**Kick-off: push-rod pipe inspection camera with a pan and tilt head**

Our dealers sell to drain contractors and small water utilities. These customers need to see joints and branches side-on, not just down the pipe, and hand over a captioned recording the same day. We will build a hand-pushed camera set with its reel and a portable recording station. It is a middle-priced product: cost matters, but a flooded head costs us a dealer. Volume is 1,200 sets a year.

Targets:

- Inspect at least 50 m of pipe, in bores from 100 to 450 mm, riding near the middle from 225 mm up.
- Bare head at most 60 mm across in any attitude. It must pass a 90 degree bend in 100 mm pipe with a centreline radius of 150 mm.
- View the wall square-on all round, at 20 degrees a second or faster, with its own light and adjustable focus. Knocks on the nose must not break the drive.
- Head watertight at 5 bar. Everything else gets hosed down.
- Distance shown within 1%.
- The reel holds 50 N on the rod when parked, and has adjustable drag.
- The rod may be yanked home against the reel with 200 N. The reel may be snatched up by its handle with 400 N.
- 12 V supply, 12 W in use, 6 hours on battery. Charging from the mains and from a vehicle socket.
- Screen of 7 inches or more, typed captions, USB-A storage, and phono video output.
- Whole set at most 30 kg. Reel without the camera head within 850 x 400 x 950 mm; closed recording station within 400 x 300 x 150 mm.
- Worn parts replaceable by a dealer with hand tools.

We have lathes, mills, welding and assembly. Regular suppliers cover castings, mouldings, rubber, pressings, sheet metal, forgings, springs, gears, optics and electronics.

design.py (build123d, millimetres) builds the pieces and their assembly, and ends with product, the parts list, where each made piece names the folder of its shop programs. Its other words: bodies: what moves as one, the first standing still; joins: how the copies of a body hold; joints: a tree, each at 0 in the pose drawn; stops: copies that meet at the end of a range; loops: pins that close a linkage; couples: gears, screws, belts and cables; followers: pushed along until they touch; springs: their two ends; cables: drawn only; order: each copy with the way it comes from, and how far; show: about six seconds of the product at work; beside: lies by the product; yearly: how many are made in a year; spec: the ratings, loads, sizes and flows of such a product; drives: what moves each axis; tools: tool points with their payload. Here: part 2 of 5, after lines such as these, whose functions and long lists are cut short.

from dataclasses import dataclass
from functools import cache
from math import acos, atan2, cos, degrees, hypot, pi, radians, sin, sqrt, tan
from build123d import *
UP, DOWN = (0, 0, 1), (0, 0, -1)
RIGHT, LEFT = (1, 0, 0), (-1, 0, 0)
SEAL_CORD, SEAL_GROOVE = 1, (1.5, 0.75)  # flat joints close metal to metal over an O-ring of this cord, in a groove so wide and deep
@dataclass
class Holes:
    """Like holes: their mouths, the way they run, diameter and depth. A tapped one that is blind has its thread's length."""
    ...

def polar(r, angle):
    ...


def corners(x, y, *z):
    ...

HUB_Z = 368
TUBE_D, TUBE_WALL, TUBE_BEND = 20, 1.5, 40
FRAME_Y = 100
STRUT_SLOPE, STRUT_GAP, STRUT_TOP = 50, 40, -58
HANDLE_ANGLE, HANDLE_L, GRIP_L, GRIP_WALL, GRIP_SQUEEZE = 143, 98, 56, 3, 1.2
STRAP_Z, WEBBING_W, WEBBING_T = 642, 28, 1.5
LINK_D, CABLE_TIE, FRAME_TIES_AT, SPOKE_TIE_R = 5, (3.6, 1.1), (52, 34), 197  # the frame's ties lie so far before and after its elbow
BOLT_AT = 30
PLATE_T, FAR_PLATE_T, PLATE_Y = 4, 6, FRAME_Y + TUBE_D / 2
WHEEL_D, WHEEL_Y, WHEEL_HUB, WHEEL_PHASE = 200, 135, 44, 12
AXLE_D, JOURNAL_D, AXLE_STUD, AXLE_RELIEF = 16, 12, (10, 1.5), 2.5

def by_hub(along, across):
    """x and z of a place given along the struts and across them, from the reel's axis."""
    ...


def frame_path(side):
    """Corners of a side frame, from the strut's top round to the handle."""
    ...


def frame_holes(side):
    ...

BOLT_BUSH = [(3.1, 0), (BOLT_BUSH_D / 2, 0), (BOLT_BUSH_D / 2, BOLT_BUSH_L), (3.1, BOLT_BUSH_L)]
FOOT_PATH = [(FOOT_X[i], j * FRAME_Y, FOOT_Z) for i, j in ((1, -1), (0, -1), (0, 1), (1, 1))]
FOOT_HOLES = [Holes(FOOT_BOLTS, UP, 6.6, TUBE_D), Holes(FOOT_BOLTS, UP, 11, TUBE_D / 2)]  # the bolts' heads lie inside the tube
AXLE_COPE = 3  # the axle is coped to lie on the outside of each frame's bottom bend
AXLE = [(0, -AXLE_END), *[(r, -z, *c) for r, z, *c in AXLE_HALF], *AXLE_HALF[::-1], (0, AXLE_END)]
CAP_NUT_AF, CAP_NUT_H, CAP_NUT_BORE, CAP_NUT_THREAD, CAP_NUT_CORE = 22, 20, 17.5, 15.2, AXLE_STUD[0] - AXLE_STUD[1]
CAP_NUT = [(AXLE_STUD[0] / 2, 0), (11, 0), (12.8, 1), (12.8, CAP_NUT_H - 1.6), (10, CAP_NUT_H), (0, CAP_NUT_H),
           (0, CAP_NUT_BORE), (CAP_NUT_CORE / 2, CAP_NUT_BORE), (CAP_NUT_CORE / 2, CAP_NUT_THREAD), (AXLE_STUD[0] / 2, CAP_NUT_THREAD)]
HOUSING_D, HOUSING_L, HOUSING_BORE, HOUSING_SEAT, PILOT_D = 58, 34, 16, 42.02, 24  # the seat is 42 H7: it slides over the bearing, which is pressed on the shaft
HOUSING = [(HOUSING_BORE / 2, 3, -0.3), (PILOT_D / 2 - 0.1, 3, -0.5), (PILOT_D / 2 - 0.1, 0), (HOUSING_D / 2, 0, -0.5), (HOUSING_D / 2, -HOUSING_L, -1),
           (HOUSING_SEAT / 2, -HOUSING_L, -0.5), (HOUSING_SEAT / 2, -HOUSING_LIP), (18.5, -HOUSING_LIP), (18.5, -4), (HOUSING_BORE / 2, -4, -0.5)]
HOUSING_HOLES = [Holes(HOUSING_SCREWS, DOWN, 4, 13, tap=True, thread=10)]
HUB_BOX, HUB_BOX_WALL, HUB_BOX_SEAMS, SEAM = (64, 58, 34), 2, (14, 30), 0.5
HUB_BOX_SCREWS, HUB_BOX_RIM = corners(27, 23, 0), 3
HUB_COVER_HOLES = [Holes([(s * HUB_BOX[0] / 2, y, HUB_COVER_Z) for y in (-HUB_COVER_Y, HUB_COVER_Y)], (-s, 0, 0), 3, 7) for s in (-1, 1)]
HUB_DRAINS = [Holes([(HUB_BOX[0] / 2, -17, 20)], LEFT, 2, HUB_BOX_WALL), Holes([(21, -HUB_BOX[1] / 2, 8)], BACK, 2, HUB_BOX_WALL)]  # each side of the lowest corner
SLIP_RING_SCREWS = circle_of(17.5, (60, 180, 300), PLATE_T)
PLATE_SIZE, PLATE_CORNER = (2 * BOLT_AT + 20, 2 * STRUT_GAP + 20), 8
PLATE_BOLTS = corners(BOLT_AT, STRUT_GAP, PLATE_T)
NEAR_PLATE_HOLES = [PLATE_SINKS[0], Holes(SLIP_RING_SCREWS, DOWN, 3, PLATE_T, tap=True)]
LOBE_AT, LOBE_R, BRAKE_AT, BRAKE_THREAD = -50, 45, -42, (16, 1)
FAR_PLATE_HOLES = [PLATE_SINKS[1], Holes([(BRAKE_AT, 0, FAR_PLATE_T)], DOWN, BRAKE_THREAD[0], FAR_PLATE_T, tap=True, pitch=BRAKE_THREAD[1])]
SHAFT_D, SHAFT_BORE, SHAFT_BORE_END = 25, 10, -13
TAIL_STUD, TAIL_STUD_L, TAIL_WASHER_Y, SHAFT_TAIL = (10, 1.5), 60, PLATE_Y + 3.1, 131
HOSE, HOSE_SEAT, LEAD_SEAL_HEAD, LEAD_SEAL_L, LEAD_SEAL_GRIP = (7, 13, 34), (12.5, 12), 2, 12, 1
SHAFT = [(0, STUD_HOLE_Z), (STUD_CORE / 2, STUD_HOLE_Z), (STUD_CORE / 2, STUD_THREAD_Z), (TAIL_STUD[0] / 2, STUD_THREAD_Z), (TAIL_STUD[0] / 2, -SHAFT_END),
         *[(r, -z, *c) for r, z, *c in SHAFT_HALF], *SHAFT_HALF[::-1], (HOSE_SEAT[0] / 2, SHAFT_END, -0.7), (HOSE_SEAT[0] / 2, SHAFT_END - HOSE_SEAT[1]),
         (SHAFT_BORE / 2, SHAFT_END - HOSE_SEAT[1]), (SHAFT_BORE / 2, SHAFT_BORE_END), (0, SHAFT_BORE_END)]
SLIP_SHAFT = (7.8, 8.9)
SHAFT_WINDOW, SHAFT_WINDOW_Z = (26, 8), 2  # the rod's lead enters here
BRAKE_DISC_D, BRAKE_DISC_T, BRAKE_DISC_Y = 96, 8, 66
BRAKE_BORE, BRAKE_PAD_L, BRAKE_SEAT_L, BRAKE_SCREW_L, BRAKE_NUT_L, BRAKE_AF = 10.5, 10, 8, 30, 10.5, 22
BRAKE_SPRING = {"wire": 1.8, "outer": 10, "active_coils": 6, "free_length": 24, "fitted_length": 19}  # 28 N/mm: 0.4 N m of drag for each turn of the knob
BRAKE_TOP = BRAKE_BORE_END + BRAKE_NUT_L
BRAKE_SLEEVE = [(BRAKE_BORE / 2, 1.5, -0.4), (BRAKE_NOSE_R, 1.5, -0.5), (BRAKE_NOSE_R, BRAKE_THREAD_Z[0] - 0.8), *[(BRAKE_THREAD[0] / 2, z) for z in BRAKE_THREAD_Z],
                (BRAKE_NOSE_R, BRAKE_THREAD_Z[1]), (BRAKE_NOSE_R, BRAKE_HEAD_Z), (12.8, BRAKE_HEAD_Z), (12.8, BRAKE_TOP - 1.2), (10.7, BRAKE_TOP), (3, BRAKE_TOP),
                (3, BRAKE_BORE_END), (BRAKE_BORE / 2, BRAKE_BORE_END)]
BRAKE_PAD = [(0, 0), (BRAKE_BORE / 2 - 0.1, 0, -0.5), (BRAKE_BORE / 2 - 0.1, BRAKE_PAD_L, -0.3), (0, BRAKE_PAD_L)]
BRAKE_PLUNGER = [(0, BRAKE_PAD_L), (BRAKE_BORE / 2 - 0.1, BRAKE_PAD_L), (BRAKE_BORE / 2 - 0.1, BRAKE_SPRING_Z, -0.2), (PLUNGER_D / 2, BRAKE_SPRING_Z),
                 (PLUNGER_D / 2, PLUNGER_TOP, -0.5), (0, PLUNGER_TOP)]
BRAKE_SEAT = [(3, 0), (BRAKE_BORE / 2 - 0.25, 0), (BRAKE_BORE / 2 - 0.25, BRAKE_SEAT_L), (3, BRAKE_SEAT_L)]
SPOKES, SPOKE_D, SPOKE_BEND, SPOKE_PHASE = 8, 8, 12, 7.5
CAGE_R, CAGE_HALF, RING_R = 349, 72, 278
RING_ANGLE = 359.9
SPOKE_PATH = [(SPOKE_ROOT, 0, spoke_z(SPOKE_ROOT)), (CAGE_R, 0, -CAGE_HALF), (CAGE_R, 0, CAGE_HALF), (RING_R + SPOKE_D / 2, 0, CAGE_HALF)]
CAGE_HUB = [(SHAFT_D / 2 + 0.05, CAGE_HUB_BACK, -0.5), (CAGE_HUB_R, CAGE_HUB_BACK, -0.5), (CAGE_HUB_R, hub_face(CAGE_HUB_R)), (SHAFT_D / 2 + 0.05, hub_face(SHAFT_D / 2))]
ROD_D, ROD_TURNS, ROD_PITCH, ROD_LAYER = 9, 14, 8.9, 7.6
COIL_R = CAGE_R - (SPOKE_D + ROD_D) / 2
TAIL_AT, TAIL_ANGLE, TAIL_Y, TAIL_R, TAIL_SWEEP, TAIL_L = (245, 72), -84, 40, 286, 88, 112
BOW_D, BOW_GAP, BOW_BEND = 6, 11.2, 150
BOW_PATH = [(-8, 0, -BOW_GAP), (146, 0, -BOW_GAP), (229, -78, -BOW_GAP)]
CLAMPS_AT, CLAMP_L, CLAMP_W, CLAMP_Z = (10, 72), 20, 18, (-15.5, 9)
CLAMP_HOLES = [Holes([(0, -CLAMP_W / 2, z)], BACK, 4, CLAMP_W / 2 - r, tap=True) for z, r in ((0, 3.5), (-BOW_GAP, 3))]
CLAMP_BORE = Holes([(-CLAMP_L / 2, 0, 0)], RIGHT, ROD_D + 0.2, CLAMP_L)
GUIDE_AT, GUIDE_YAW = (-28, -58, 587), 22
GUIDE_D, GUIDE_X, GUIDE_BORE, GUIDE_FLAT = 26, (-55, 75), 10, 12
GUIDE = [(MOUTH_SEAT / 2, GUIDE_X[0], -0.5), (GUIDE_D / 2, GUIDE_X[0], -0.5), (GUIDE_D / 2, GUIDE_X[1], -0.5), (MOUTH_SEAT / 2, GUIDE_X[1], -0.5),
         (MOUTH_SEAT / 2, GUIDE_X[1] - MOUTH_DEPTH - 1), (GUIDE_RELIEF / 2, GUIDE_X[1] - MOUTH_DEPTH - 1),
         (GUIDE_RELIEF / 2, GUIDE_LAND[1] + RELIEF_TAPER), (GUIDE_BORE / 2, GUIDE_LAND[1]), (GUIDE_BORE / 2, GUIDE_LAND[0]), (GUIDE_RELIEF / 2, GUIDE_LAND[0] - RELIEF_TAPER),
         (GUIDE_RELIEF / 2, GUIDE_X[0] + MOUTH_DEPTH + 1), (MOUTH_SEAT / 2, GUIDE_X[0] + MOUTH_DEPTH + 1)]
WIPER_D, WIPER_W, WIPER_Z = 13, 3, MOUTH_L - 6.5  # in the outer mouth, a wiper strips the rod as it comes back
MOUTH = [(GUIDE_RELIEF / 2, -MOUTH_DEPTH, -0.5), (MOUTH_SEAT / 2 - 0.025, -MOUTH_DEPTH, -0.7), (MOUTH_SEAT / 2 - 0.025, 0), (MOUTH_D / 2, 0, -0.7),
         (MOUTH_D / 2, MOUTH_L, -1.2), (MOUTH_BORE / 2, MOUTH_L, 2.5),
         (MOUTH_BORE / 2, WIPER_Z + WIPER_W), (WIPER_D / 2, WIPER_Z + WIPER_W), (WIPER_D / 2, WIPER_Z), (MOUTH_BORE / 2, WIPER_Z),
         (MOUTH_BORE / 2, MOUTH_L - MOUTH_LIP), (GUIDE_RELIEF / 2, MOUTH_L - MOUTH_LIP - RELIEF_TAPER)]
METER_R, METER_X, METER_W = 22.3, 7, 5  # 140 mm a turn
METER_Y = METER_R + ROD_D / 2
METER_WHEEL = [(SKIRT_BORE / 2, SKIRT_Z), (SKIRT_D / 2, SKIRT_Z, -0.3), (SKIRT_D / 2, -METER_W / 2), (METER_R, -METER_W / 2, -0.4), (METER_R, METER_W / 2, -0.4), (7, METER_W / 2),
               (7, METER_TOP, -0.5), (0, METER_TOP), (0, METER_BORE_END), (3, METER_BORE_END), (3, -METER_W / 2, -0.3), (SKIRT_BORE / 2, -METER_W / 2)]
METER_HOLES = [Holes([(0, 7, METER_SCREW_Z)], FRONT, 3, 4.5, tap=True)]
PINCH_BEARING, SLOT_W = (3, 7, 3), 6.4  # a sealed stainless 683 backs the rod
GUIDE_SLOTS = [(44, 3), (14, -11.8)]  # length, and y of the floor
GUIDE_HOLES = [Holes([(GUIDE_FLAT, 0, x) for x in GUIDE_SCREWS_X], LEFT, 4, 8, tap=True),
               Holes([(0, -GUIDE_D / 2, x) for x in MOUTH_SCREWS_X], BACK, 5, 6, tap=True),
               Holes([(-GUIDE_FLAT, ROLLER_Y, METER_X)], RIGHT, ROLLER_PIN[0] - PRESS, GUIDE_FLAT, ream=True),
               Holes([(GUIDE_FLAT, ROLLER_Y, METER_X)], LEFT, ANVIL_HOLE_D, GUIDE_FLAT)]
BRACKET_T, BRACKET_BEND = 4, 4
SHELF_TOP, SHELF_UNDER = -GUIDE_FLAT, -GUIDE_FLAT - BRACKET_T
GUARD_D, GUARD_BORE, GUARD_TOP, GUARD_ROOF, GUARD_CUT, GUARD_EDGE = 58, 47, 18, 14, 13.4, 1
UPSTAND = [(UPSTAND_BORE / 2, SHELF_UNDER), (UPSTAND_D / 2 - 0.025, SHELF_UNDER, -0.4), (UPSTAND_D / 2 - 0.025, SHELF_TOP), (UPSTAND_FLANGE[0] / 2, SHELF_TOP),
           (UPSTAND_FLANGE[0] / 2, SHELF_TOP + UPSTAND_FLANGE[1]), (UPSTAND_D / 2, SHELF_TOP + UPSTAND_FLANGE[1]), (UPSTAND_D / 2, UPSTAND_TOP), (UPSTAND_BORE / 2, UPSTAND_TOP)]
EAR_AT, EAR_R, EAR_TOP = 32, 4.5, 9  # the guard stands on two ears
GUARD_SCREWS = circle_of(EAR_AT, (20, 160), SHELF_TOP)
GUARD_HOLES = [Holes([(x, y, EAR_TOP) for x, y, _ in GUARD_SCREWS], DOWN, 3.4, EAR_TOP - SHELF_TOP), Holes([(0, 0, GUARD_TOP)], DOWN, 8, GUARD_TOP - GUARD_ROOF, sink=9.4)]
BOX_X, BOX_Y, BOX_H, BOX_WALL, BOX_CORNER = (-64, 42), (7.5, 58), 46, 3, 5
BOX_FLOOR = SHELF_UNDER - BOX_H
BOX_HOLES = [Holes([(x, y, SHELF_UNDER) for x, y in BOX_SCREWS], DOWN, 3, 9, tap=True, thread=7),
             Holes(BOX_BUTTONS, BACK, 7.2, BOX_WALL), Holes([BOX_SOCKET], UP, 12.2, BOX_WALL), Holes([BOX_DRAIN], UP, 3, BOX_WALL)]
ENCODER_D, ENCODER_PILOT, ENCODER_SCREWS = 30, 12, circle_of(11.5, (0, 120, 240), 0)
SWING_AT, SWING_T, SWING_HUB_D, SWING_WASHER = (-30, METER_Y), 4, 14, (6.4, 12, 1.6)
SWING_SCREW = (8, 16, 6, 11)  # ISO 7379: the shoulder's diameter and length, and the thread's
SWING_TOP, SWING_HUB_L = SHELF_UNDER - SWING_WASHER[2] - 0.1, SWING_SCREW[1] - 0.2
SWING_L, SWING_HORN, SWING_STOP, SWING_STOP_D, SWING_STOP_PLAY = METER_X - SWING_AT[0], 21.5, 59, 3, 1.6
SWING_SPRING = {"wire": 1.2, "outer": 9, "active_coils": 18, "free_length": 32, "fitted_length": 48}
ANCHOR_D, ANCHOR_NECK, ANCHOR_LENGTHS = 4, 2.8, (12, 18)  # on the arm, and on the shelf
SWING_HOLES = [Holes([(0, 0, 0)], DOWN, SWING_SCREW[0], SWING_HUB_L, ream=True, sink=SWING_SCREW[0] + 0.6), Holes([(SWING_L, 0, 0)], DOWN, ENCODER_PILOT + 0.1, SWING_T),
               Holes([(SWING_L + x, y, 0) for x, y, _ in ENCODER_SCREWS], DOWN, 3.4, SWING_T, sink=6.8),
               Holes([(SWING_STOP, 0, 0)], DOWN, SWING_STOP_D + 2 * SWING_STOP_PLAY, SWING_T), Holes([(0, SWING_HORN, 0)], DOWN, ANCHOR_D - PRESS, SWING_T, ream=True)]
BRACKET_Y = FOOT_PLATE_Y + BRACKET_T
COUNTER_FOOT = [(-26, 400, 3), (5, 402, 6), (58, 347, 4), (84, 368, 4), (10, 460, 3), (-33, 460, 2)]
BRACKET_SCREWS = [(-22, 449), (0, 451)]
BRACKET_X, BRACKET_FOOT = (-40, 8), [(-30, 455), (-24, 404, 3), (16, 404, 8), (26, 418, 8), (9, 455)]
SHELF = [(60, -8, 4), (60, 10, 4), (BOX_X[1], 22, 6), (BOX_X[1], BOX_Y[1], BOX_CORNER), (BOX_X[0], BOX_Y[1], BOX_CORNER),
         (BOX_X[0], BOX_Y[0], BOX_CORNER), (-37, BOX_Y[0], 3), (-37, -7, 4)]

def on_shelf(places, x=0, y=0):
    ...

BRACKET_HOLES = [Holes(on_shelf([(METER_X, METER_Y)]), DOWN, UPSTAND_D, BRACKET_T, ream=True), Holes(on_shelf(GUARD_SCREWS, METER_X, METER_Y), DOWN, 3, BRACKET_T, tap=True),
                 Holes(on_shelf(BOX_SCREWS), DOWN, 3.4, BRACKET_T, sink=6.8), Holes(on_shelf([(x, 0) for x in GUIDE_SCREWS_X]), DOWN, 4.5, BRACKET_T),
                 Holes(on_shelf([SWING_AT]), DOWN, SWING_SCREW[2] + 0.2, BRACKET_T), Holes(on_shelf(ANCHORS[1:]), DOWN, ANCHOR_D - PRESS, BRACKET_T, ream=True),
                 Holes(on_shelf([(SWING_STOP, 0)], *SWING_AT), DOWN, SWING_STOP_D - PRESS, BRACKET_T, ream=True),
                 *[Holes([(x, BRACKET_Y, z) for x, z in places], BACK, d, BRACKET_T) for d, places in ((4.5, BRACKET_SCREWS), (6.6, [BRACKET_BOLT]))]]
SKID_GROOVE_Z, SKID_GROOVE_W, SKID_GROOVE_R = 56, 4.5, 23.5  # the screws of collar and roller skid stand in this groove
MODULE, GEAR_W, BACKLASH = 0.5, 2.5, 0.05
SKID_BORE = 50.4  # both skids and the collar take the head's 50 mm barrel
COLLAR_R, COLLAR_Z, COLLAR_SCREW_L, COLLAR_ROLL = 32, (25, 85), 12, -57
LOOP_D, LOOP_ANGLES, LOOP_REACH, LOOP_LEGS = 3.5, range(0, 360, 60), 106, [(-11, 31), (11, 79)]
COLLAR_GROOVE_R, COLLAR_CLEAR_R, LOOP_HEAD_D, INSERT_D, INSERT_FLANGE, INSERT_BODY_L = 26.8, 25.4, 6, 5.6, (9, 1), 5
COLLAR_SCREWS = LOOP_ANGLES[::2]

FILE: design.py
COLLAR_HOLES = [*[Holes([(*polar(COLLAR_R, a), SKID_GROOVE_Z)], (*polar(-1, a), 0), INSERT_D, 6) for a in COLLAR_SCREWS],
                *[Holes([tuple((Rot(0, 0, a) * Pos(COLLAR_R, y, z)).position) for y, z in LOOP_LEGS], (*polar(-1, a), 0), LOOP_D + 0.1, 9) for a in LOOP_ANGLES]]

# ---------------------------------------------------------------- recorder case; the lid and its fittings are given shut
CASE_AT, CASE_YAW = (-58, -445, 0), -14.5
CASE_W, CASE_D, CASE_CORNER, CASE_WALL, RIM_Z, RIM_H, LID_TOP = 336, 220, 22, 3.5, 86, 12, 124
LID_SEAL = (3, 2.25)  # width and depth of the groove in the lid's rim; its foam strip is 3 thick when free, and is drawn squeezed
HINGE_Y, HINGE_X, LID_OPEN = 118, (57, 82, 116, 141), 120
LATCH_X, LATCH_W, LATCH_AT, LATCH_REACH = 101, 30, (-119, 58), 48
HANDLE_X, HANDLE_AT = 59, (-120, 56)
PANEL_T, PANEL_Z, PANEL_SIZE = 2, 72, (318, 202, 15)
PANEL_SCREWS = [(-137, 87), (137, 87)]
TRAY_SCREWS = [(x, y) for y in (-12, -84) for x in (-151, 131)]
# the keyboard lies on a flanged tray, which stands on four posts of the case and carries the panel on spacers
KEYBOARD_T, TRAY_X, TRAY_Y, TRAY_FLANGE_X, TRAY_DEPTH, TRAY_BEND, TRAY_SPACER_D, KEYBOARD_LEAD = 6, (-157, 137), (-91, 15), (-143, 123), 14, 2, 5.4, (48, -47)
TRAY_Z = PANEL_Z - 2 * PANEL_T - KEYBOARD_T
CASE_POSTS = [(*p, PANEL_Z - PANEL_T) for p in PANEL_SCREWS] + [(*p, TRAY_Z) for p in TRAY_SCREWS]
KEY_PITCH, KEY_ROWS, KEYS_AT = (18.4, 18.4), 5, (-144, -90)
KEYS_SIZE = (14.5 * KEY_PITCH[0], KEY_ROWS * KEY_PITCH[1] + 12)
GREEN_BUTTONS = [(147, 58 - 17.5 * k) for k in range(9)]
RED_BUTTON, KNOBS, VIDEO_SOCKET, PHONO_SOCKETS, SOUND_SOCKET = (-38, 33), [(-58, 65), (-27, 65), (4, 65)], (-106, 63), [(-86, 57), (-86, 29)], (-106, 35)
CAMERA_SOCKET, LID_LEAD, CHARGE_JACK, POWER_SWITCH, JOYSTICK = (-134, 32), (-123, 85), (73, 83), (73, 50), (112, 58)
# the monitor's lead runs loose through a bush that faces the lid's grommet: as the lid shuts, it slides into the base and bows there, as far as a clip
LID_LEAD_D, LEAD_BUSH_D, LEAD_BUSH_BORE, LEAD_CLIP_AT, LEAD_CLIP = 4.5, 12.7, 9.5, (-20, 66), (14, 14, 8)
LAMPS = [(-24, 35), (-14, 35), (7, 35), (18, 35), (73, 68), (73, 31)]
PORTS_AT, USB_Y, CARD_Y, PORT_STUDS = (46, 52), (16, 1), -17, (-28, 28)
JOYSTICK_SCREWS = [(JOYSTICK[0] + x, JOYSTICK[1] + y) for x, y in corners(17, 17)]
PANEL_ROUNDS = [(7.2, [*GREEN_BUTTONS, RED_BUTTON, *KNOBS, *PHONO_SOCKETS, SOUND_SOCKET, VIDEO_SOCKET]), (16.2, [CAMERA_SOCKET]), (LEAD_BUSH_D, [LID_LEAD]), (8.2, [CHARGE_JACK]),
                (26, [JOYSTICK]), (3.1, LAMPS), (3.4, PANEL_SCREWS + TRAY_SCREWS + JOYSTICK_SCREWS + [(PORTS_AT[0], PORTS_AT[1] + y) for y in PORT_STUDS])]
PANEL_WINDOWS = [(KEYS_AT[0] + KEYS_SIZE[0] / 2, KEYS_AT[1] + KEYS_SIZE[1] / 2, KEYS_SIZE[0] + 1, KEYS_SIZE[1] + 1), (*POWER_SWITCH, 12.9, 19.2),
                 *[(PORTS_AT[0], PORTS_AT[1] + y, 14.5, 7) for y in USB_Y], (PORTS_AT[0], PORTS_AT[1] + CARD_Y, 21, 5.5)]
LID_PANEL_Z, LID_PANEL_SIZE = 89, (314, 204, 14)
LID_SCREWS = [(-134, -80), (134, -80), (-136, 82), (136, 82), (0, 91)]
SPEAKERS, SPEAKER_D, JOYSTICK_ROOM, LID_GROMMET = [(-135, 28), (135, 28)], 26, (JOYSTICK[0], 57, 27, 19), (LID_LEAD[0], 91)
RECESS_X, RECESS_Y, RECESS_Z = 95, (-96, 79), 106
SCREEN, SCREEN_Y, RECESS_FLOOR = (162, 122), -1, (89, -71, 77.5)  # the floor's half width and its two ends
SURROUND_WALL, SURROUND_FLANGE = 2, 4
SURROUND_STUDS = [(x, y) for x in (-103, 103) for y in (-70, 20)]
MENU_KEYS, MENU_Y = [-32 + 16.5 * k for k in range(5)], 69
CHASSIS_AT, CHASSIS_Z, CHASSIS_SIZE = (-10, 0), 8, (270, 150, 8)
CHASSIS_SCREWS = [(CHASSIS_AT[0] + x, y) for x, y in corners(126, 67)]
BATTERY, BATTERY_AT = (112, 66, 38), (-58, -32)  # 3S3P
STRAP_T, STRAP_W, STRAP_BEND, STRAP_FOOT, STRAP_X, STRAP_H = 1.5, 30, 1.5, 20, BATTERY[0] / 2 + 1, BATTERY[2] + 2
BATTERY_PAD = (90, STRAP_W, 3)
STRAP_SCREWS = [(BATTERY_AT[0] + s * (BATTERY[0] / 2 + 15), BATTERY_AT[1]) for s in (-1, 1)]
MAIN_BOARD, MAIN_BOARD_AT, RECORDER, RECORDER_AT, STANDOFF_L = (100, 60), (66, 28), (90, 52), (68, -37), 8
MAIN_PLUGS = {"link": (-28, 23), "knobs": (-9, 23), "lid": (4, 23), "jack": (14, 23), "switch": (22, 23), "joystick": (34, 23),
              "battery": (-34, -23), "recorder": (-18, -23), "lamps": (2, -23), "keys": (25, -23), "sockets": (-43, 1)}
MAIN_BOARD_HOLES, RECORDER_HOLES = corners(45, 25), corners(41, 22)
STANDOFFS = [(at[0] + x, at[1] + y) for at, holes in ((MAIN_BOARD_AT, MAIN_BOARD_HOLES), (RECORDER_AT, RECORDER_HOLES)) for x, y in holes]

# ---------------------------------------------------------------- skids; z runs along the sleeve toward the nose
SKID_AT, SKID_HEADING = (-419, -330), -80.5
SLEEVE_D, SLEEVE_BORE, SLEEVE_Z, RING_SEAT, RING_DEPTH = 55, 51, (-80, 94), 53, 15
ARM_L, ARM_CROSS, ARM_SPACER, ARM_ANGLE, ARM_RANGE, PIVOT_R = 188, 53, 110, 42, (11, 78.5), 41
PIVOT_Z = ARM_CROSS * cos(radians(ARM_ANGLE))
STRIP_T, STRIP_W, STRIP_BEND, JOG_AT, JOG, JOG_ANGLE = 2, 14, 2, 122, 10.1, 30
ARM_GAP, STAGGER, PIN_HOLE = 10.2, 1.1, 4.2
FORK_GAP = ARM_GAP + 2 * JOG
SLIDER_W, SLIDER_D, SLIDER_BORE, LUG_T, LUG_FOOT = 16, 65, 55.3, 10, 13
SLIDER_STOP_Z = PIVOT_Z - 2 * ARM_CROSS * cos(radians(ARM_RANGE[0])) - SLIDER_W / 2
CLIP_T, CLIP_GROOVE = 1.1, 53.6
BEAD_R, BEAD_AT, BEAD_W = 26.85, 11, 2.5  # the end ring snaps into a groove
SLEEVE_SEAM_Z = 54
SLEEVE = [(SLEEVE_BORE / 2, SLEEVE_Z[0], -0.5), (SLEEVE_D / 2, SLEEVE_Z[0], -0.5), (SLEEVE_D / 2, SLIDER_STOP_Z - CLIP_T), (CLIP_GROOVE / 2, SLIDER_STOP_Z - CLIP_T),
          (CLIP_GROOVE / 2, SLIDER_STOP_Z), (SLEEVE_D / 2, SLIDER_STOP_Z),
          *[(SLEEVE_D / 2 - r, SLEEVE_SEAM_Z + z) for r, z in ((0, 0), (0.3, 0), (0.3, CLIP_T), (0, CLIP_T))], (SLEEVE_D / 2, SLEEVE_Z[1]), (RING_SEAT / 2, SLEEVE_Z[1], -0.3),
          *[(r, SLEEVE_Z[1] - z) for r, z in ((RING_SEAT / 2, BEAD_AT), (BEAD_R + 0.05, BEAD_AT), (BEAD_R + 0.05, BEAD_AT + BEAD_W), (RING_SEAT / 2, BEAD_AT + BEAD_W))],
          (RING_SEAT / 2, SLEEVE_Z[1] - RING_DEPTH), (SLEEVE_BORE / 2, SLEEVE_Z[1] - RING_DEPTH)]
# from below, a screw stops the head's tail, so that the whole fork stands out of the end ring; one grips the barrel and one stands in its groove
HEAD_IN_SLEEVE = 17
SLEEVE_STOP_Z, SLEEVE_SCREWS_Z = HEAD_IN_SLEEVE + 14.4, (60, HEAD_IN_SLEEVE + SKID_GROOVE_Z)
SLEEVE_HOLES = [Holes([(-SLEEVE_D / 2, 0, z) for z in (*SLEEVE_SCREWS_Z, SLEEVE_STOP_Z)], RIGHT, 4.5, 2.5)]
END_RING = [(SKID_BORE / 2, -14), (26.3, -14), (BEAD_R, -12.3), (BEAD_R, -BEAD_AT - 0.1), (RING_SEAT / 2 - 0.03, -BEAD_AT - 0.1), (RING_SEAT / 2 - 0.03, 0),
            (29, 0), (29, 7, 1.5), (SKID_BORE / 2, 7, -0.7)]
LUG = [(SLEEVE_D / 2, -LUG_FOOT), (SLEEVE_D / 2 + 6, -LUG_FOOT, 2), (PIVOT_R + 7, -6, 4), (PIVOT_R + 7, 6, 4), (SLEEVE_D / 2 + 6, LUG_FOOT, 2), (SLEEVE_D / 2, LUG_FOOT)]
LUG_HOLES = [Holes([(PIVOT_R, 0, LUG_T)], DOWN, PIN_HOLE, LUG_T)]
ARM_TURNS, WING_SCREWS = (0, 120, 240), (-60, 60)
SLIDER_HOLES = [*[Holes([tuple((Rot(0, 0, a) * Pos(PIVOT_R, STAGGER + LUG_T / 2, 0)).position)], (*polar(1, a - 90), 0), PIN_HOLE, LUG_T) for a in ARM_TURNS],
                *[Holes([(*polar(SLIDER_D / 2, a), 0)], (*polar(-1, a), 0), 4, 5.5, tap=True) for a in WING_SCREWS]]
ROLLER_R, ROLLER_W, ROLLER_EDGE, ROLLER_BORE, BUSH_D = 24, 27.4, 11, 8.3, 8  # bore and side play leave room for nylon to swell in water
SKID_ROLLER = [(ROLLER_BORE / 2, -ROLLER_W / 2, -0.5), (ROLLER_R, -ROLLER_W / 2, ROLLER_EDGE), (ROLLER_R, ROLLER_W / 2, ROLLER_EDGE), (ROLLER_BORE / 2, ROLLER_W / 2, -0.5)]
# in narrow pipes the flat arms push hard on the slider, so there its screws stand in dimples
PIPE_BORES, DIMPLE = (235, 295, 345), (4.2, 1.2)
DIMPLES_Z = [round(PIVOT_Z - 2 * ARM_CROSS * sqrt(1 - ((d / 2 - PIVOT_R - ROLLER_R) / ARM_L) ** 2), 1) for d in PIPE_BORES]
BUSH = [(PIN_HOLE / 2, 0), (6, 0), (6, 2 * STAGGER), (BUSH_D / 2, 2 * STAGGER), (BUSH_D / 2, FORK_GAP, -0.4), (PIN_HOLE / 2, FORK_GAP)]
CROSS_GAP = ARM_GAP - 2 * STAGGER - 0.1


def spacer(length):
    return [(PIN_HOLE / 2, 0), (BUSH_D / 2, 0), (BUSH_D / 2, length), (PIN_HOLE / 2, length)]


SKID_R = PIVOT_R + ARM_L * sin(radians(ARM_ANGLE))
SKID_Z = (SKID_R + ROLLER_R - ROLLER_EDGE) * cos(radians(60)) + (ROLLER_W / 2 - ROLLER_EDGE) * sin(radians(60)) + ROLLER_EDGE
SMALL_SKID_AT, SMALL_SKID_R, LOBES, SKID_LOBE_R, FLUTE_R, FLUTE_L = (225, -388, 0), 43, 6, 16, 5.2, 48
SMALL_SKID = [(SKID_BORE / 2, 0, -0.7), (35, 0), (SMALL_SKID_R, 10, 6), (SMALL_SKID_R, 36, 6), (28, 52, 4), (28, 94, 6), (15, 118, 1.5), (10.5, 118, -0.7), (10.5, 100),
              (16, 90), (16, 72.4), (SKID_BORE / 2, 66)]
SMALL_SKID_SLOT, SMALL_SKID_SEAT, LOBE_FLANK = ROD_D + 1, 14, 30
SMALL_SKID_SCREWS = [(29, 16), (29, 29)]
SMALL_SKID_HOLES = [Holes([(LOBE_FLANK, *p) for p in SMALL_SKID_SCREWS], LEFT, 9, LOBE_FLANK - SMALL_SKID_SEAT),
                    Holes([(SMALL_SKID_SEAT, *p) for p in SMALL_SKID_SCREWS], LEFT, 5.5, SMALL_SKID_SEAT - SMALL_SKID_SLOT / 2),
                    Holes([(-LOBE_FLANK, *p) for p in SMALL_SKID_SCREWS], RIGHT, 5, LOBE_FLANK - SMALL_SKID_SLOT / 2, tap=True)]

# ---------------------------------------------------------------- leads that lie by the case
# length, width, cord, layers, the tie's width, place and turn
HANKS = {"car": (116, 42, 4, 5, 18, (230, -474), -22), "spare": (132, 48, 5, 6, 18, (191, -529), -14.5), "mains": (116, 36, 4.5, 4, 3, (176, -572), -14.5), "charge": (76, 30, 3, 4, 3, (248, -652), -14.5)}
TIE_T = 1.5
ADAPTER, ADAPTER_AT = (100, 46, 30), (158, -622)
CAR_PLUG_AT, MAINS_PLUG_AT, DC_PLUGS_AT, SPARE_PLUGS_AT = (146, -459), (110, -560), [(270, -452), (180, -680)], [(246, -508), (182, -494)]


# ================================================================ features
def outline(points):
    """A face from corners (x, y); a third number rounds the corner, or chamfers it if negative; a bare number is an arc's radius."""
    spots = [p for p in points if isinstance(p, tuple)]
    arcs = {sum(isinstance(q, tuple) for q in points[:k]) - 1: p for k, p in enumerate(points) if not isinstance(p, tuple)}
    ends = []
    for before, here, after in zip(spots[-1:] + spots[:-1], spots, spots[1:] + spots[:1]):
        p, size = Vector(here[:2]), here[2] if len(here) > 2 else 0
        a, b = (Vector(before[:2]) - p).normalized(), (Vector(after[:2]) - p).normalized()
        half = acos(max(-1, min(1, a.dot(b)))) / 2
        back = size / tan(half) if size > 0 else -size
        ends.append((p + a * back, p + (a + b).normalized() * (size / sin(half) - size) if size > 0 else None, p + b * back))
    edges = []
    for k, (start, middle, end) in enumerate(ends):
        if (end - start).length > 1e-6:
            edges.append(Edge.make_line(start, end) if middle is None else Edge.make_three_point_arc(start, middle, end))
        to = ends[(k + 1) % len(ends)][0]
        if k in arcs:
            chord = to - end
            rise = abs(arcs[k]) - sqrt(arcs[k] ** 2 - chord.length ** 2 / 4)
            edges.append(Edge.make_three_point_arc(end, (end + to) / 2 + Vector(-chord.Y, chord.X).normalized() * rise * (1 if arcs[k] > 0 else -1), to))
        elif (to - end).length > 1e-6:
            edges.append(Edge.make_line(end, to))
    face = Face(Wire(edges))
    return face if face.normal_at().Z > 0 else -face


def half(profile):
    """The half section of a round piece, from (radius, z)."""
    return Plane.XZ * outline(profile)


def panel(w, d, r=0, at=(0, 0), z=0):
    return Pos(*at, z) * outline([(*p, r) for p in corners(w / 2, d / 2)])


def disc(d, at=(0, 0), z=0):
    return Face(Wire.make_circle(d / 2, Plane(origin=(*at, z))))


def hexagon(across, z=0):
    return Pos(0, 0, z) * outline([polar(across / sqrt(3), 60 * k) for k in range(6)])


def d_shape(d, flat):
    """A round with one flat, toward +x."""
    y = sqrt(d * d / 4 - flat * flat)
    return Face(Wire([Edge.make_three_point_arc((flat, y), (-d / 2, 0), (flat, -y)), Edge.make_line((flat, -y), (flat, y))]))


def belt(*circles):
    """The face inside a belt round circles (x, y, r), given anticlockwise."""
    following = circles[1:] + circles[:1]
    normals = [degrees(atan2(b[1] - a[1], b[0] - a[0]) - acos((a[2] - b[2]) / hypot(b[0] - a[0], b[1] - a[1]))) for a, b in zip(circles, following)]
    on = lambda circle, angle: Vector(circle[:2]) + Vector(polar(circle[2], angle))
    edges = []
    for circle, after, start, end in zip(circles, following, normals[-1:] + normals[:-1], normals):
        edges += [Edge.make_three_point_arc(on(circle, start), on(circle, start + (end - start) % 360 / 2), on(circle, end)), Edge.make_line(on(circle, end), on(after, end))]
    return Face(Wire(edges))


def place(at, z, x=None):
    return Location(Plane(origin=at, x_dir=x, z_dir=z))


def drill(*sets):
    for h in sets:
        wall = [(h.sink / 2, 0), (h.d / 2, (h.sink - h.d) / 2)] if h.sink else [(h.d / 2, 0)]
        core = (h.d - h.pitch) / 2
        wall += [(h.d / 2, h.thread), (core, h.thread), (core, h.depth)] if h.thread else [(h.d / 2, h.depth)]
        tool = Solid.revolve(half([(0, 0), *wall, (0, h.depth)]), 360, Axis.Z)
        add([place(at, h.along) * tool for at in h.at], mode=Mode.SUBTRACT)


def seam(w, d, r, z):
    """The line round a box where its two parts meet."""
    extrude(panel(w + 2, d + 2, z=z) - panel(w - SEAM, d - SEAM, r - SEAM / 2, z=z), SEAM, mode=Mode.SUBTRACT)


def seal_groove(way, into):
    """The groove of a flat joint's O-ring, round the edge of a face that lies in the joint."""
    width, depth = SEAL_GROOVE
    outer, inner = (Face(way.outer_wire().offset_2d(s * width / 2)) for s in (1, -1))
    extrude(outer - inner, depth, dir=into, mode=Mode.SUBTRACT)


def seal_ring(way):
    """An O-ring, as it lies in that groove."""
    path = way.outer_wire()
    with BuildPart() as piece:
        sweep(Face(Wire.make_circle(SEAL_CORD / 2, Plane(origin=path @ 0, z_dir=path % 0))), path)
    return piece.part


def turned(profile, holes=()):
    with BuildPart() as piece:
        revolve(half(profile), Axis.Z)
        drill(*holes)
    return piece.part


def bent(points, radius, d, wall=0, holes=()):
    with BuildPart() as piece:
        with BuildLine() as path:
            FilletPolyline(*points, radius=radius)
        with BuildSketch(Plane(origin=points[0], z_dir=Vector(points[1]) - Vector(points[0]))):
            Circle(d / 2)
            if wall:
                Circle(d / 2 - wall, mode=Mode.SUBTRACT)
        sweep(path=path.wire())
        drill(*holes)
    return piece.part


def wound(points, d, step):
    """A wire along a smooth line through the points, swept a few points at a time."""
    line = Edge.make_spline(points, parameters=list(range(len(points))))
    knots = [*range(0, len(points) - 1, step), len(points) - 1]
    curve = line.geom_adaptor()
    spots = [Vector(curve.Value(k)) for k in range(len(points))]
    ways = [Vector(curve.DN(k, 1)) for k in range(len(points))]
    path = Wire([Edge.make_spline(spots[a:b + 1], [ways[a], ways[b]], parameters=list(range(a, b + 1)), scale=False) for a, b in zip(knots, knots[1:])])
    with BuildPart() as piece:
        sweep(Face(Wire.make_circle(d / 2, Plane(origin=spots[0], z_dir=ways[0]))), path, clean=False)
    return piece.part


def gear_face(teeth):
    """Involute teeth of 20 degrees, the first on +x."""
    pitch = MODULE * teeth / 2
    base, root, tip = pitch * cos(radians(20)), pitch - 1.25 * MODULE, pitch + MODULE
    involute = lambda r: tan(acos(min(1, base / r))) - acos(min(1, base / r))
    width = lambda r: degrees((pi * MODULE / 2 - BACKLASH) / (2 * pitch) + involute(pitch) - involute(r))
    edges, low = [], max(base, root + 0.15)
    for k in range(teeth):
        at = 360 * k / teeth
        rise, fall = ([polar(r, at + side * width(r)) for r in (low, pitch, tip)] for side in (-1, 1))
        foot = [polar(root + 0.15, at + a) for a in (-width(low), width(low), 360 / teeth - width(low))]
        edges += [Edge.make_line(foot[0], rise[0]), Edge.make_line(fall[0], foot[1])] if base == low else []
        edges += [Edge.make_three_point_arc(*rise), Edge.make_line(rise[2], fall[2]), Edge.make_three_point_arc(*fall[::-1]),
                  Edge.make_three_point_arc(foot[1], polar(root, at + 180 / teeth), foot[2])]
    return Face(Wire(edges))


def gear(blank, teeth, bore=None):
    with BuildPart() as piece:
        revolve(half(blank), Axis.Z)
        extrude(disc(MODULE * teeth + 4) - gear_face(teeth), GEAR_W, mode=Mode.SUBTRACT)
        if bore:
            extrude(bore, 2 * GEAR_W, both=True, mode=Mode.SUBTRACT)
    return piece.part


# ================================================================ standard parts
HEADS = {"ISO4762": {2: (3.8, 2, 1.5), 3: (5.5, 3, 2.5), 4: (7, 4, 3), 5: (8.5, 5, 4), 6: (10, 6, 5)}, "ISO7380": {3: (5.7, 1.65, 2), 4: (7.6, 2.2, 2.5), 5: (9.5, 2.75, 3), 6: (10.5, 3.3, 4)},
         "ISO7045": {2: (4, 1.6, 1.2), 2.5: (5, 2.1, 1.5), 3: (5.6, 2.4, 2)}, "ISO10642": {3: (6.72, 1.86, 2), 4: (8.96, 2.48, 2.5)},
         "DIN965": {1.6: (3, 0.7, 0.9), 2: (3.8, 0.9, 1.3)}}


@cache
def screw(kind, d, length):
    across, high, key = HEADS[kind][d] if kind in HEADS else (d, 0, d / 2)
    head = {"ISO4762": [(d / 2, 0), (across / 2, 0), (across / 2, high, -0.1 * d), (0, high)],
            "ISO7380": [(d / 2, 0), (across / 2, 0), (across / 2, 0.15 * high), -0.55 * across, (0.2 * across, high), (0, high)],
            "ISO7045": [(d / 2, 0), (across / 2, 0), (across / 2, high, 0.55 * high), (0, high)],
            "ISO4026": [(d / 2, 0), (0, 0)]}.get(kind, [(d / 2, -high), (across / 2, 0), (0, 0)])
    with BuildPart() as piece:
        revolve(half([(0, -length), (d / 2, -length, -0.11 * d), *head]), Axis.Z)
        extrude(hexagon(key, head[-1][1]), -0.45 * d, mode=Mode.SUBTRACT)
    return piece.part


@cache
def nut(d, across, high, top=0, dome=False):
    """A hexagon nut; top is the height of its nylon ring's collar, or of its dome."""
    with BuildPart() as piece:
        extrude(hexagon(across), high)
        if top:
            revolve(half([(0, high), (0.475 * across, high), (0.475 * across, high + top, 0.47 * across if dome else 0.4 * top), (0, high + top)]), Axis.Z)
        extrude(disc(d), high + top * (0.4 if dome else 1), mode=Mode.SUBTRACT)
    return piece.part


@cache
def ring(bore, d, high):
    return turned([(bore / 2, 0), (d / 2, 0), (d / 2, high), (bore / 2, high)])


@cache
def pin(d, length):
    return turned([(0, 0), (d / 2, 0, -0.1 * d), (d / 2, length, -0.1 * d), (0, length)])


@cache
def anchor(length):
    """A grooved pin with a neck for a spring's hook, DIN 1469."""
    r, neck = ANCHOR_D / 2, ANCHOR_NECK / 2
    return turned([(0, 0), (r, 0, -0.4), (r, 1.5), (neck, 1.5), (neck, 3.5), (r, 3.5), (r, length, -0.4), (0, length)])


def coil_spring(sizes):
    return ring(sizes["outer"] - 2 * sizes["wire"], sizes["outer"], sizes["fitted_length"])


@cache
def cable_tie(d):
    """Round a bar of that diameter, and a lead that lies on it toward +x."""
    width, t = CABLE_TIE
    loop = lambda more: belt((0, 0, d / 2 + more), ((d + LINK_D) / 2 + 0.1, 0, LINK_D / 2 + 0.1 + more))
    with BuildPart() as piece:
        extrude(loop(t) - loop(0), width / 2, both=True)
        extrude(panel(2.5, 4.5, 0.5, (-d / 2 - t - 1, 0)), width / 2 + 0.5, both=True)
    return piece.part


@cache
def o_ring(bore, cord):
    with BuildPart() as piece:
        Torus((bore + cord) / 2, cord / 2)
    return piece.part


@cache
def bearing(sizes, outer):
    bore, d, width = sizes
    step, land, edge = (d - bore) * 0.16, (d - bore) * 0.12, min(0.3, 0.06 * width)
    if not outer:
        return turned([(bore / 2, 0, -edge), (bore / 2 + step, 0), (bore / 2 + step, width), (bore / 2, width, -edge)])
    inner, rim = bore / 2 + step + 0.1, d / 2 - land
    return turned([(rim, 0), (d / 2, 0, -edge), (d / 2, width, -edge), (rim, width), (rim, width - 0.3), (inner, width - 0.3), (inner, 0.3), (rim, 0.3)])


@cache
def rivet(d, grip):
    r, high = 0.875 * d, 0.6 * d
    dome = (r * r + high * high) / (2 * high)
    return turned([(0, -grip - high), -dome, (r, -grip), (d / 2, -grip), (d / 2, 0), (r, 0), -dome, (0, high)])


@cache
def wing_screw(d, length):
    with BuildPart() as piece:
        revolve(half([(0, -length), (d / 2, -length, -0.4), (d / 2, 0), (d, 0), (0.8 * d, 1.2 * d), (0, 1.2 * d)]), Axis.Z)
        wing = [(0.7 * d, 0.2 * d), (2.6 * d, 1.6 * d, 2), (2.2 * d, 2.8 * d, 2), (0.5 * d, 1.2 * d)]
        extrude(half(wing + [(-x, *rest) for x, *rest in wing[::-1]]), 0.8, both=True)
    return piece.part


# ================================================================ reel frame
def make_near_frame():
    return bent(frame_path(-1), TUBE_BEND, TUBE_D, TUBE_WALL, frame_holes(-1))


def make_far_frame():
    return bent(frame_path(1), TUBE_BEND, TUBE_D, TUBE_WALL, frame_holes(1))


def make_foot_loop():
    return bent(FOOT_PATH, TUBE_BEND, TUBE_D, TUBE_WALL, FOOT_HOLES)


def make_bolt_bush():
    return turned(BOLT_BUSH)


def make_axle():
    with BuildPart() as piece:
        revolve(half(AXLE), Axis.Z)
        extrude([Plane.XZ * disc(TUBE_D, ((AXLE_D + TUBE_D) / 2 - AXLE_COPE, s * FRAME_Y)) for s in (-1, 1)], AXLE_D, both=True, mode=Mode.SUBTRACT)
    return piece.part


def make_cap_nut():
    with BuildPart() as piece:
        revolve(half(CAP_NUT), Axis.Z)
        extrude(hexagon(CAP_NUT_AF), CAP_NUT_H, mode=Mode.INTERSECT)
    return piece.part


def grip_section(more):
    return panel(TUBE_D + 2 * more, 2 * TUBE_D + 2 * more, TUBE_D / 2 + more)

def make_grip():
    with BuildPart() as piece:
        extrude(grip_section(GRIP_WALL), GRIP_L + GRIP_WALL + 1)
        fillet(piece.faces().sort_by(Axis.Z)[-1].edges(), 6)
        extrude(grip_section(-GRIP_SQUEEZE), GRIP_L, mode=Mode.SUBTRACT)
    return piece.part


def make_tube_plug():
    r, bore = TUBE_D / 2, TUBE_D / 2 - TUBE_WALL
    ribs = [p for z in (-12, -8, -4) for p in ((bore - 0.5, z), (bore + 0.25, z + 2), (bore + 0.25, z + 3), (bore - 0.5, z + 3))]
    return turned([(r - 4, -12), *ribs, (bore - 0.5, 0), (r, 0), (r, 6, 2), (0, 6), (0, 2), (r - 4, 2)])


def make_strap():
    """Wound four times round the frame; for transport it is also passed round the cage's ring."""
    with BuildPart() as piece:
        with BuildSketch():
            for k in (3, 2, 1, 0):
                length, width = TUBE_D + 8 * k, TUBE_D + 2 * k * (WEBBING_T + 0.3)
                add(panel(length + 2 * WEBBING_T, width + 2 * WEBBING_T, width / 2 + WEBBING_T))
                add(panel(length, width, width / 2), mode=Mode.SUBTRACT)
            with Locations((0, TUBE_D / 2 + 2 * WEBBING_T + 0.45)):
                Rectangle(1, 3 * WEBBING_T)
        extrude(amount=WEBBING_W / 2, both=True)
    return piece.part


def make_wheel():
    with BuildPart() as piece:
        revolve(half([(59, -5), (63, -16), (71, -16), (71, 16), (63, 16), (59, 5)]), Axis.Z)
        extrude(disc(34, z=-WHEEL_HUB / 2), WHEEL_HUB)
        with BuildSketch():
            with PolarLocations(0, 5):
                Polygon((10, -12), (62, -7), (62, 7), (10, 12), align=None)
        extrude(amount=11, both=True)
        with BuildSketch(Plane.XY.offset(4), Plane.XY.offset(-12)):
            with PolarLocations(0, 5):
                Polygon((20, -7), (57, -4), (57, 4), (20, 7), align=None)
        extrude(amount=8, mode=Mode.SUBTRACT)
        with BuildSketch():
            with PolarLocations(62, 5, 36):
                Rectangle(6, 2)
        extrude(amount=15, both=True)
        Hole(JOURNAL_D / 2 + 0.1)
    return piece.part


def make_tyre():
    r = WHEEL_D / 2
    side = [(71, 16), (76, 19, 2), (83, 19), (84, 18), (85, 19), (r, 18, 12)]
    return turned([*[(x, -z, *c) for x, z, *c in side], *side[::-1]])


def hub_plate_face(lobe):
    with BuildSketch() as face:
        RectangleRounded(*PLATE_SIZE, PLATE_CORNER)
        if lobe:
            with Locations((LOBE_AT, 0)):
                Circle(LOBE_R)
        Circle(PILOT_D / 2, mode=Mode.SUBTRACT)
        with Locations([p[:2] for p in PLATE_BOLTS]):
            Circle(3.3, mode=Mode.SUBTRACT)
        if not lobe:
            with Locations([p[:2] for p in HUB_BOX_SCREWS]):
                Circle(2, mode=Mode.SUBTRACT)
    return face.face()


def make_near_plate():
    with BuildPart() as piece:
        extrude(hub_plate_face(False), PLATE_T)
        drill(*NEAR_PLATE_HOLES)
    return piece.part


def make_far_plate():
    with BuildPart() as piece:
        extrude(hub_plate_face(True), FAR_PLATE_T)
        drill(*FAR_PLATE_HOLES)
    return piece.part


def make_bearing_housing():
    return turned(HOUSING, HOUSING_HOLES)


HUB_SOCKET, HUB_GROMMET = (HUB_BOX[0] / 2, 8, 22), (HUB_BOX[0] / 2, -10, 9)


def hub_seal_way():
    return panel(HUB_BOX[0] - HUB_BOX_RIM, HUB_BOX[1] - HUB_BOX_RIM, 3)


def make_hub_box():
    w, d, high = HUB_BOX
    with BuildPart() as piece:
        extrude(panel(w, d, 3), high)
        chamfer(piece.faces().sort_by(Axis.Z)[-1].edges(), 1.5)
        with BuildSketch():
            RectangleRounded(w - 2 * HUB_BOX_WALL, d - 2 * HUB_BOX_WALL, 1)
            with Locations([(x + x / 27, y + y / 11.5) for x, y, _ in HUB_BOX_SCREWS]):
                RectangleRounded(10, 12, 3.5, mode=Mode.SUBTRACT)
        extrude(amount=high - 2.5, mode=Mode.SUBTRACT)
        extrude(panel(w, d, 3) - panel(w - 2 * HUB_BOX_RIM, d - 2 * HUB_BOX_RIM, 1), HUB_BOX_RIM)
        seal_groove(hub_seal_way(), UP)
        for z in HUB_BOX_SEAMS:
            seam(w, d, 3, z)
        drill(Holes(HUB_BOX_SCREWS, UP, 3, 10), Holes([HUB_SOCKET], LEFT, 12.2, HUB_BOX_WALL), Holes([HUB_GROMMET], LEFT, 9, HUB_BOX_WALL), *HUB_COVER_HOLES, *HUB_DRAINS)
    return piece.part


def make_hub_gasket():
    return seal_ring(hub_seal_way())


def make_lead_seal():
    bore, r, head = (LINK_D - LEAD_SEAL_GRIP / 2) / 2, (SHAFT_BORE + LEAD_SEAL_GRIP) / 2, HOSE_SEAT[0] / 2 - 0.2
    return turned([(bore, -LEAD_SEAL_L), (r, -LEAD_SEAL_L, -1), (r, 0), (head, 0), (head, LEAD_SEAL_HEAD), (bore, LEAD_SEAL_HEAD)])


def make_hub_slip_ring():
    return turned([(4.1, 0), (22, 0), (22, 2.4), (11, 2.4), (11, 20), (0, 20), (0, 16), (4.1, 16)], [Holes([(x, y, 0) for x, y, _ in SLIP_RING_SCREWS], UP, 3.4, 2.4)])


def make_hub_slip_rotor():
    return turned([(0, -SLIP_SHAFT[1]), (SLIP_SHAFT[0] / 2, -SLIP_SHAFT[1], -0.5), (SLIP_SHAFT[0] / 2, 15.8), (0, 15.8)])


def make_brake_knob():
    with BuildPart() as piece:
        with BuildSketch(Plane.XY.offset(8)):
            Circle(16)
            with PolarLocations(19, 6):
                Circle(6, mode=Mode.SUBTRACT)
        extrude(amount=10)
        revolve(half([(0, -BRAKE_SCREW_L), (3, -BRAKE_SCREW_L, -0.6), (3, 0), (7, 0), (7, 8), (0, 8)]), Axis.Z)
    return piece.part


def make_brake_sleeve():
    with BuildPart() as piece:
        revolve(half(BRAKE_SLEEVE), Axis.Z)
        extrude(hexagon(BRAKE_AF), BRAKE_TOP, mode=Mode.INTERSECT)
    return piece.part


def make_brake_seat():
    return turned(BRAKE_SEAT)


def make_brake_spring():
    return coil_spring(BRAKE_SPRING)


def make_brake_plunger():
    return turned(BRAKE_PLUNGER)


def make_brake_pad():
    return turned(BRAKE_PAD)


# ================================================================ cage
def make_shaft():
    with BuildPart() as piece:
        revolve(half(SHAFT), Axis.Z)
        with BuildSketch(Plane.YZ):
            with Locations((0, SHAFT_WINDOW_Z)):
                SlotOverall(*SHAFT_WINDOW, rotation=90)
        extrude(amount=SHAFT_D, mode=Mode.SUBTRACT)
    return piece.part


def make_shaft_stud():
    return turned([(0, -TAIL_STUD_L), (TAIL_STUD[0] / 2, -TAIL_STUD_L, -1), (TAIL_STUD[0] / 2, 0, -1), (0, 0)])


def make_cage_hub():
    return turned(CAGE_HUB)


def brake_disc_face():
    return disc(BRAKE_DISC_D) - disc(SHAFT_D + 0.2)


def make_brake_disc():
    with BuildPart() as piece:
        extrude(brake_disc_face(), BRAKE_DISC_T)
    return piece.part


def make_spoke():
    return bent(SPOKE_PATH, SPOKE_BEND, SPOKE_D)


def make_cage_ring():
    with BuildPart() as piece:
        revolve(Plane.XZ * disc(SPOKE_D, (RING_R, 0)), Axis.Z, RING_ANGLE)
    return piece.part


def make_tail_bow():
    return bent(BOW_PATH, BOW_BEND, BOW_D)


def clamp_face():
    """Seen along the rod: y across, z up, with the slot for the bow."""
    r = BOW_D / 2 + 0.1
    return outline([(-CLAMP_W / 2, CLAMP_Z[0], 1), (-r, CLAMP_Z[0]), (-r, r - BOW_GAP, r), (r, r - BOW_GAP, r), (r, CLAMP_Z[0]), (CLAMP_W / 2, CLAMP_Z[0], 1),
                    (CLAMP_W / 2, CLAMP_Z[1], 3), (-CLAMP_W / 2, CLAMP_Z[1], 3)])


def make_rod_clamp():
    with BuildPart() as piece:
        extrude(Plane.YZ * clamp_face(), CLAMP_L / 2, both=True)
        drill(CLAMP_BORE, *CLAMP_HOLES)
    return piece.part


TAIL = Pos(*TAIL_AT, -TAIL_Y) * Rot(0, 0, TAIL_ANGLE)


def make_rod_coil():
    """Two layers that spring outward against the spokes, and the inner end, which leaves them in a bow."""
    first = [(COIL_R, (k - (ROD_TURNS - 1) / 2) * ROD_PITCH + 0.8) for k in range(ROD_TURNS)]
    second = [(COIL_R - ROD_LAYER, z + ROD_PITCH / 2) for _, z in first]
    with BuildPart() as piece:
        with BuildSketch(Plane.XZ):
            with Locations(first + second):
                Circle(ROD_D / 2)
            Polygon(first[0], first[-1], second[-1], second[0], align=None)
        revolve(axis=Axis.Z)
        with BuildLine() as tail:
            Line((TAIL_L, 0), (0, 0))
            CenterArc((0, -TAIL_R), TAIL_R, 90, TAIL_SWEEP)
        sweep(TAIL * (Plane.YZ.offset(TAIL_L) * disc(ROD_D - 0.1)), TAIL * tail.wire())
    return piece.part


def make_tail_connector():
    ribs = [p for z in (63, 66, 69) for p in ((7, z), (6.2, z), (6.2, z + 1.2), (7, z + 1.2))]
    with BuildPart() as piece:
        revolve(half([(ROD_D / 2, 0), (6, 0), (7, 6), (7, 22), (6, 23), (6, 26), (7.5, 27), (7.5, 46), (6, 47), (6, 60), (7, 61), *ribs, (7, 72), (4, 80), (0, 80), (0, 16), (ROD_D / 2, 16)]), Axis.Z)
        extrude([disc(1.2, polar(7.7, a), 30) for a in range(0, 360, 20)], 13, mode=Mode.SUBTRACT)
    return piece.part


# ================================================================ counter
def counter_foot_face():
    bolts = [disc(6.6, by_hub(a, STRUT_GAP)) for a in (-BOLT_AT, BOLT_AT)]
    return outline(COUNTER_FOOT) - disc(HOUSING_D + 2, (0, HUB_Z)) - bolts - [disc(4.5, p) for p in BRACKET_SCREWS]


def make_counter_foot():
    with BuildPart() as piece:
        extrude(counter_foot_face(), BRACKET_T)
    return piece.part


BRACKET_KNEE = (BRACKET_Y + BRACKET_T + BRACKET_BEND, GUIDE_AT[2] + SHELF_UNDER - BRACKET_BEND)  # y and z of the bend's axis


def shelf_corners():
    spots = [(*on_shelf([p])[0][:2], p[2]) for p in SHELF]
    y = BRACKET_KNEE[0]
    return [(BRACKET_X[1], y), (BRACKET_X[1], y + 6, 3), *spots, (BRACKET_X[0], y + 6, 3), (BRACKET_X[0], y)]


def upright_corners():
    return [*BRACKET_FOOT, (BRACKET_X[1], BRACKET_KNEE[1] - 10), (BRACKET_X[1], BRACKET_KNEE[1]), (BRACKET_X[0], BRACKET_KNEE[1]), (BRACKET_X[0], BRACKET_KNEE[1] - 10)]


def make_counter_bracket():
    y, z = BRACKET_KNEE
    with BuildPart() as piece:
        extrude(Plane.XZ.offset(-BRACKET_Y) * outline(upright_corners()), -BRACKET_T)
        revolve(panel(BRACKET_X[1] - BRACKET_X[0], BRACKET_T, at=(sum(BRACKET_X) / 2, BRACKET_Y + BRACKET_T / 2), z=z), Axis((0, y, z), LEFT), 90)
        extrude(Pos(0, 0, z + BRACKET_BEND) * outline(shelf_corners()), BRACKET_T)
        drill(*BRACKET_HOLES)
    return piece.part


def make_shelf_upstand():
    return turned(UPSTAND)


def box_face(inset=0):
    return panel(BOX_X[1] - BOX_X[0] - 2 * inset, BOX_Y[1] - BOX_Y[0] - 2 * inset, BOX_CORNER - inset, (sum(BOX_X) / 2, sum(BOX_Y) / 2))


def box_room():
    (x0, x1), (y0, y1), boss, r = (BOX_X[0] + BOX_WALL, BOX_X[1] - BOX_WALL), (BOX_Y[0] + BOX_WALL, BOX_Y[1] - BOX_WALL), 8, 7.5
    return outline([(x0 + boss, y0, r), (x1 - boss, y0, r), (x1, y0 + boss, r), (x1, y1 - boss, r), (x1 - boss, y1, r), (x0 + boss, y1, r), (x0, y1 - boss, r), (x0, y0 + boss, r)])


def make_counter_housing():
    with BuildPart() as piece:
        extrude(Pos(0, 0, BOX_FLOOR) * box_face(), BOX_H)
        extrude(Pos(0, 0, BOX_FLOOR + BOX_WALL) * box_room(), BOX_H, mode=Mode.SUBTRACT)
        seal_groove(Pos(0, 0, SHELF_UNDER) * box_face(BOX_WALL / 2), DOWN)
        drill(*BOX_HOLES)
    return piece.part


def make_counter_gasket():
    return seal_ring(box_face(BOX_WALL / 2))


def make_rod_guide():
    with BuildPart() as piece:
        revolve(half(GUIDE), Axis.Z)
        with Locations((GUIDE_FLAT, 0, GUIDE_X[0])):
            Box(GUIDE_D, GUIDE_D, GUIDE_X[1] - GUIDE_X[0], align=(Align.MIN, Align.CENTER, Align.MIN), mode=Mode.SUBTRACT)
        for length, floor in GUIDE_SLOTS:
            extrude(Plane.XZ.offset(-floor) * panel(SLOT_W, length, SLOT_W / 2, (0, METER_X)), -GUIDE_D, mode=Mode.SUBTRACT)
        drill(*GUIDE_HOLES)
    return piece.part


def make_guide_mouth():
    return turned(MOUTH)


def make_rod_wiper():
    """Its lip faces the head."""
    r, rim, high = ROD_D / 2, WIPER_D / 2, WIPER_W - 0.1
    return turned([(r + 0.15, 0), (rim, 0), (rim, high), (rim - 0.7, high), (r + 1, high / 2), (r + 0.5, high), (r - 0.15, high)])


def make_measuring_wheel():
    return turned(METER_WHEEL, METER_HOLES)


def guard_face():
    cup = (0, 0, GUARD_D / 2)
    return belt(*[circle for x, y, _ in GUARD_SCREWS for circle in ((x, y, EAR_R), cup)])


def make_wheel_guard():
    with BuildPart() as piece:
        extrude(Pos(0, 0, SHELF_TOP) * guard_face(), EAR_TOP - SHELF_TOP)
        extrude(disc(GUARD_D, z=EAR_TOP), GUARD_TOP - EAR_TOP)
        chamfer(piece.faces().sort_by(Axis.Z)[-1].edges(), GUARD_EDGE)
        extrude(disc(GUARD_BORE, z=SHELF_TOP), GUARD_ROOF - SHELF_TOP, mode=Mode.SUBTRACT)
        with Locations((0, GUARD_CUT - METER_Y, GUARD_ROOF)):
            Box(GUARD_D, GUARD_D, GUARD_D, align=(Align.CENTER, Align.MAX, Align.MAX), mode=Mode.SUBTRACT)
        drill(*GUARD_HOLES)
    return piece.part


def swing_arm_face():
    """About its pivot, with the encoder toward +x and the spring's horn toward +y."""
    hub, seat = (0, 0, SWING_HUB_D / 2), (SWING_L, 0, ENCODER_D / 2)
    with BuildSketch() as face:
        add([belt(hub, seat, (SWING_STOP, 0, 6), seat), belt(hub, (0, SWING_HORN, 4.5))])
        fillet(face.vertices().sort_by_distance((SWING_HUB_D / 2, SWING_HUB_D / 2))[0], 6)
    return face.face()


def make_swing_arm():
    with BuildPart() as piece:
        extrude(swing_arm_face(), -SWING_T)
        extrude(disc(SWING_HUB_D), -SWING_HUB_L)
        drill(*SWING_HOLES)
    return piece.part


def make_swing_screw():
    d, length, size, threaded = SWING_SCREW
    with BuildPart() as piece:
        revolve(half([(0, -length - 5.5), (6.5, -length - 5.5, -0.6), (6.5, -length), (d / 2 - 0.02, -length), (d / 2 - 0.02, 0), (size / 2, 0), (size / 2, threaded, -0.6), (0, threaded)]), Axis.Z)
        extrude(hexagon(4, -length - 5.5), 3.3, mode=Mode.SUBTRACT)
    return piece.part


def make_swing_spring():
    return coil_spring(SWING_SPRING)


def make_encoder():
    return turned([(0, -34), (ENCODER_D / 2, -34, -1), (ENCODER_D / 2, 0), (ENCODER_PILOT / 2, 0), (ENCODER_PILOT / 2, 4, -0.5), (3.05, 4), (3.05, -10), (0, -10)], [Holes(ENCODER_SCREWS, DOWN, 3, 7)])


def make_encoder_shaft():
    with BuildPart() as piece:
        revolve(half([(0, -9.9), (2.99, -9.9), (2.99, 32, -0.4), (0, 32)]), Axis.Z)
        extrude(panel(8, 2, at=(0, 3.5), z=12), 20, mode=Mode.SUBTRACT)
    return piece.part
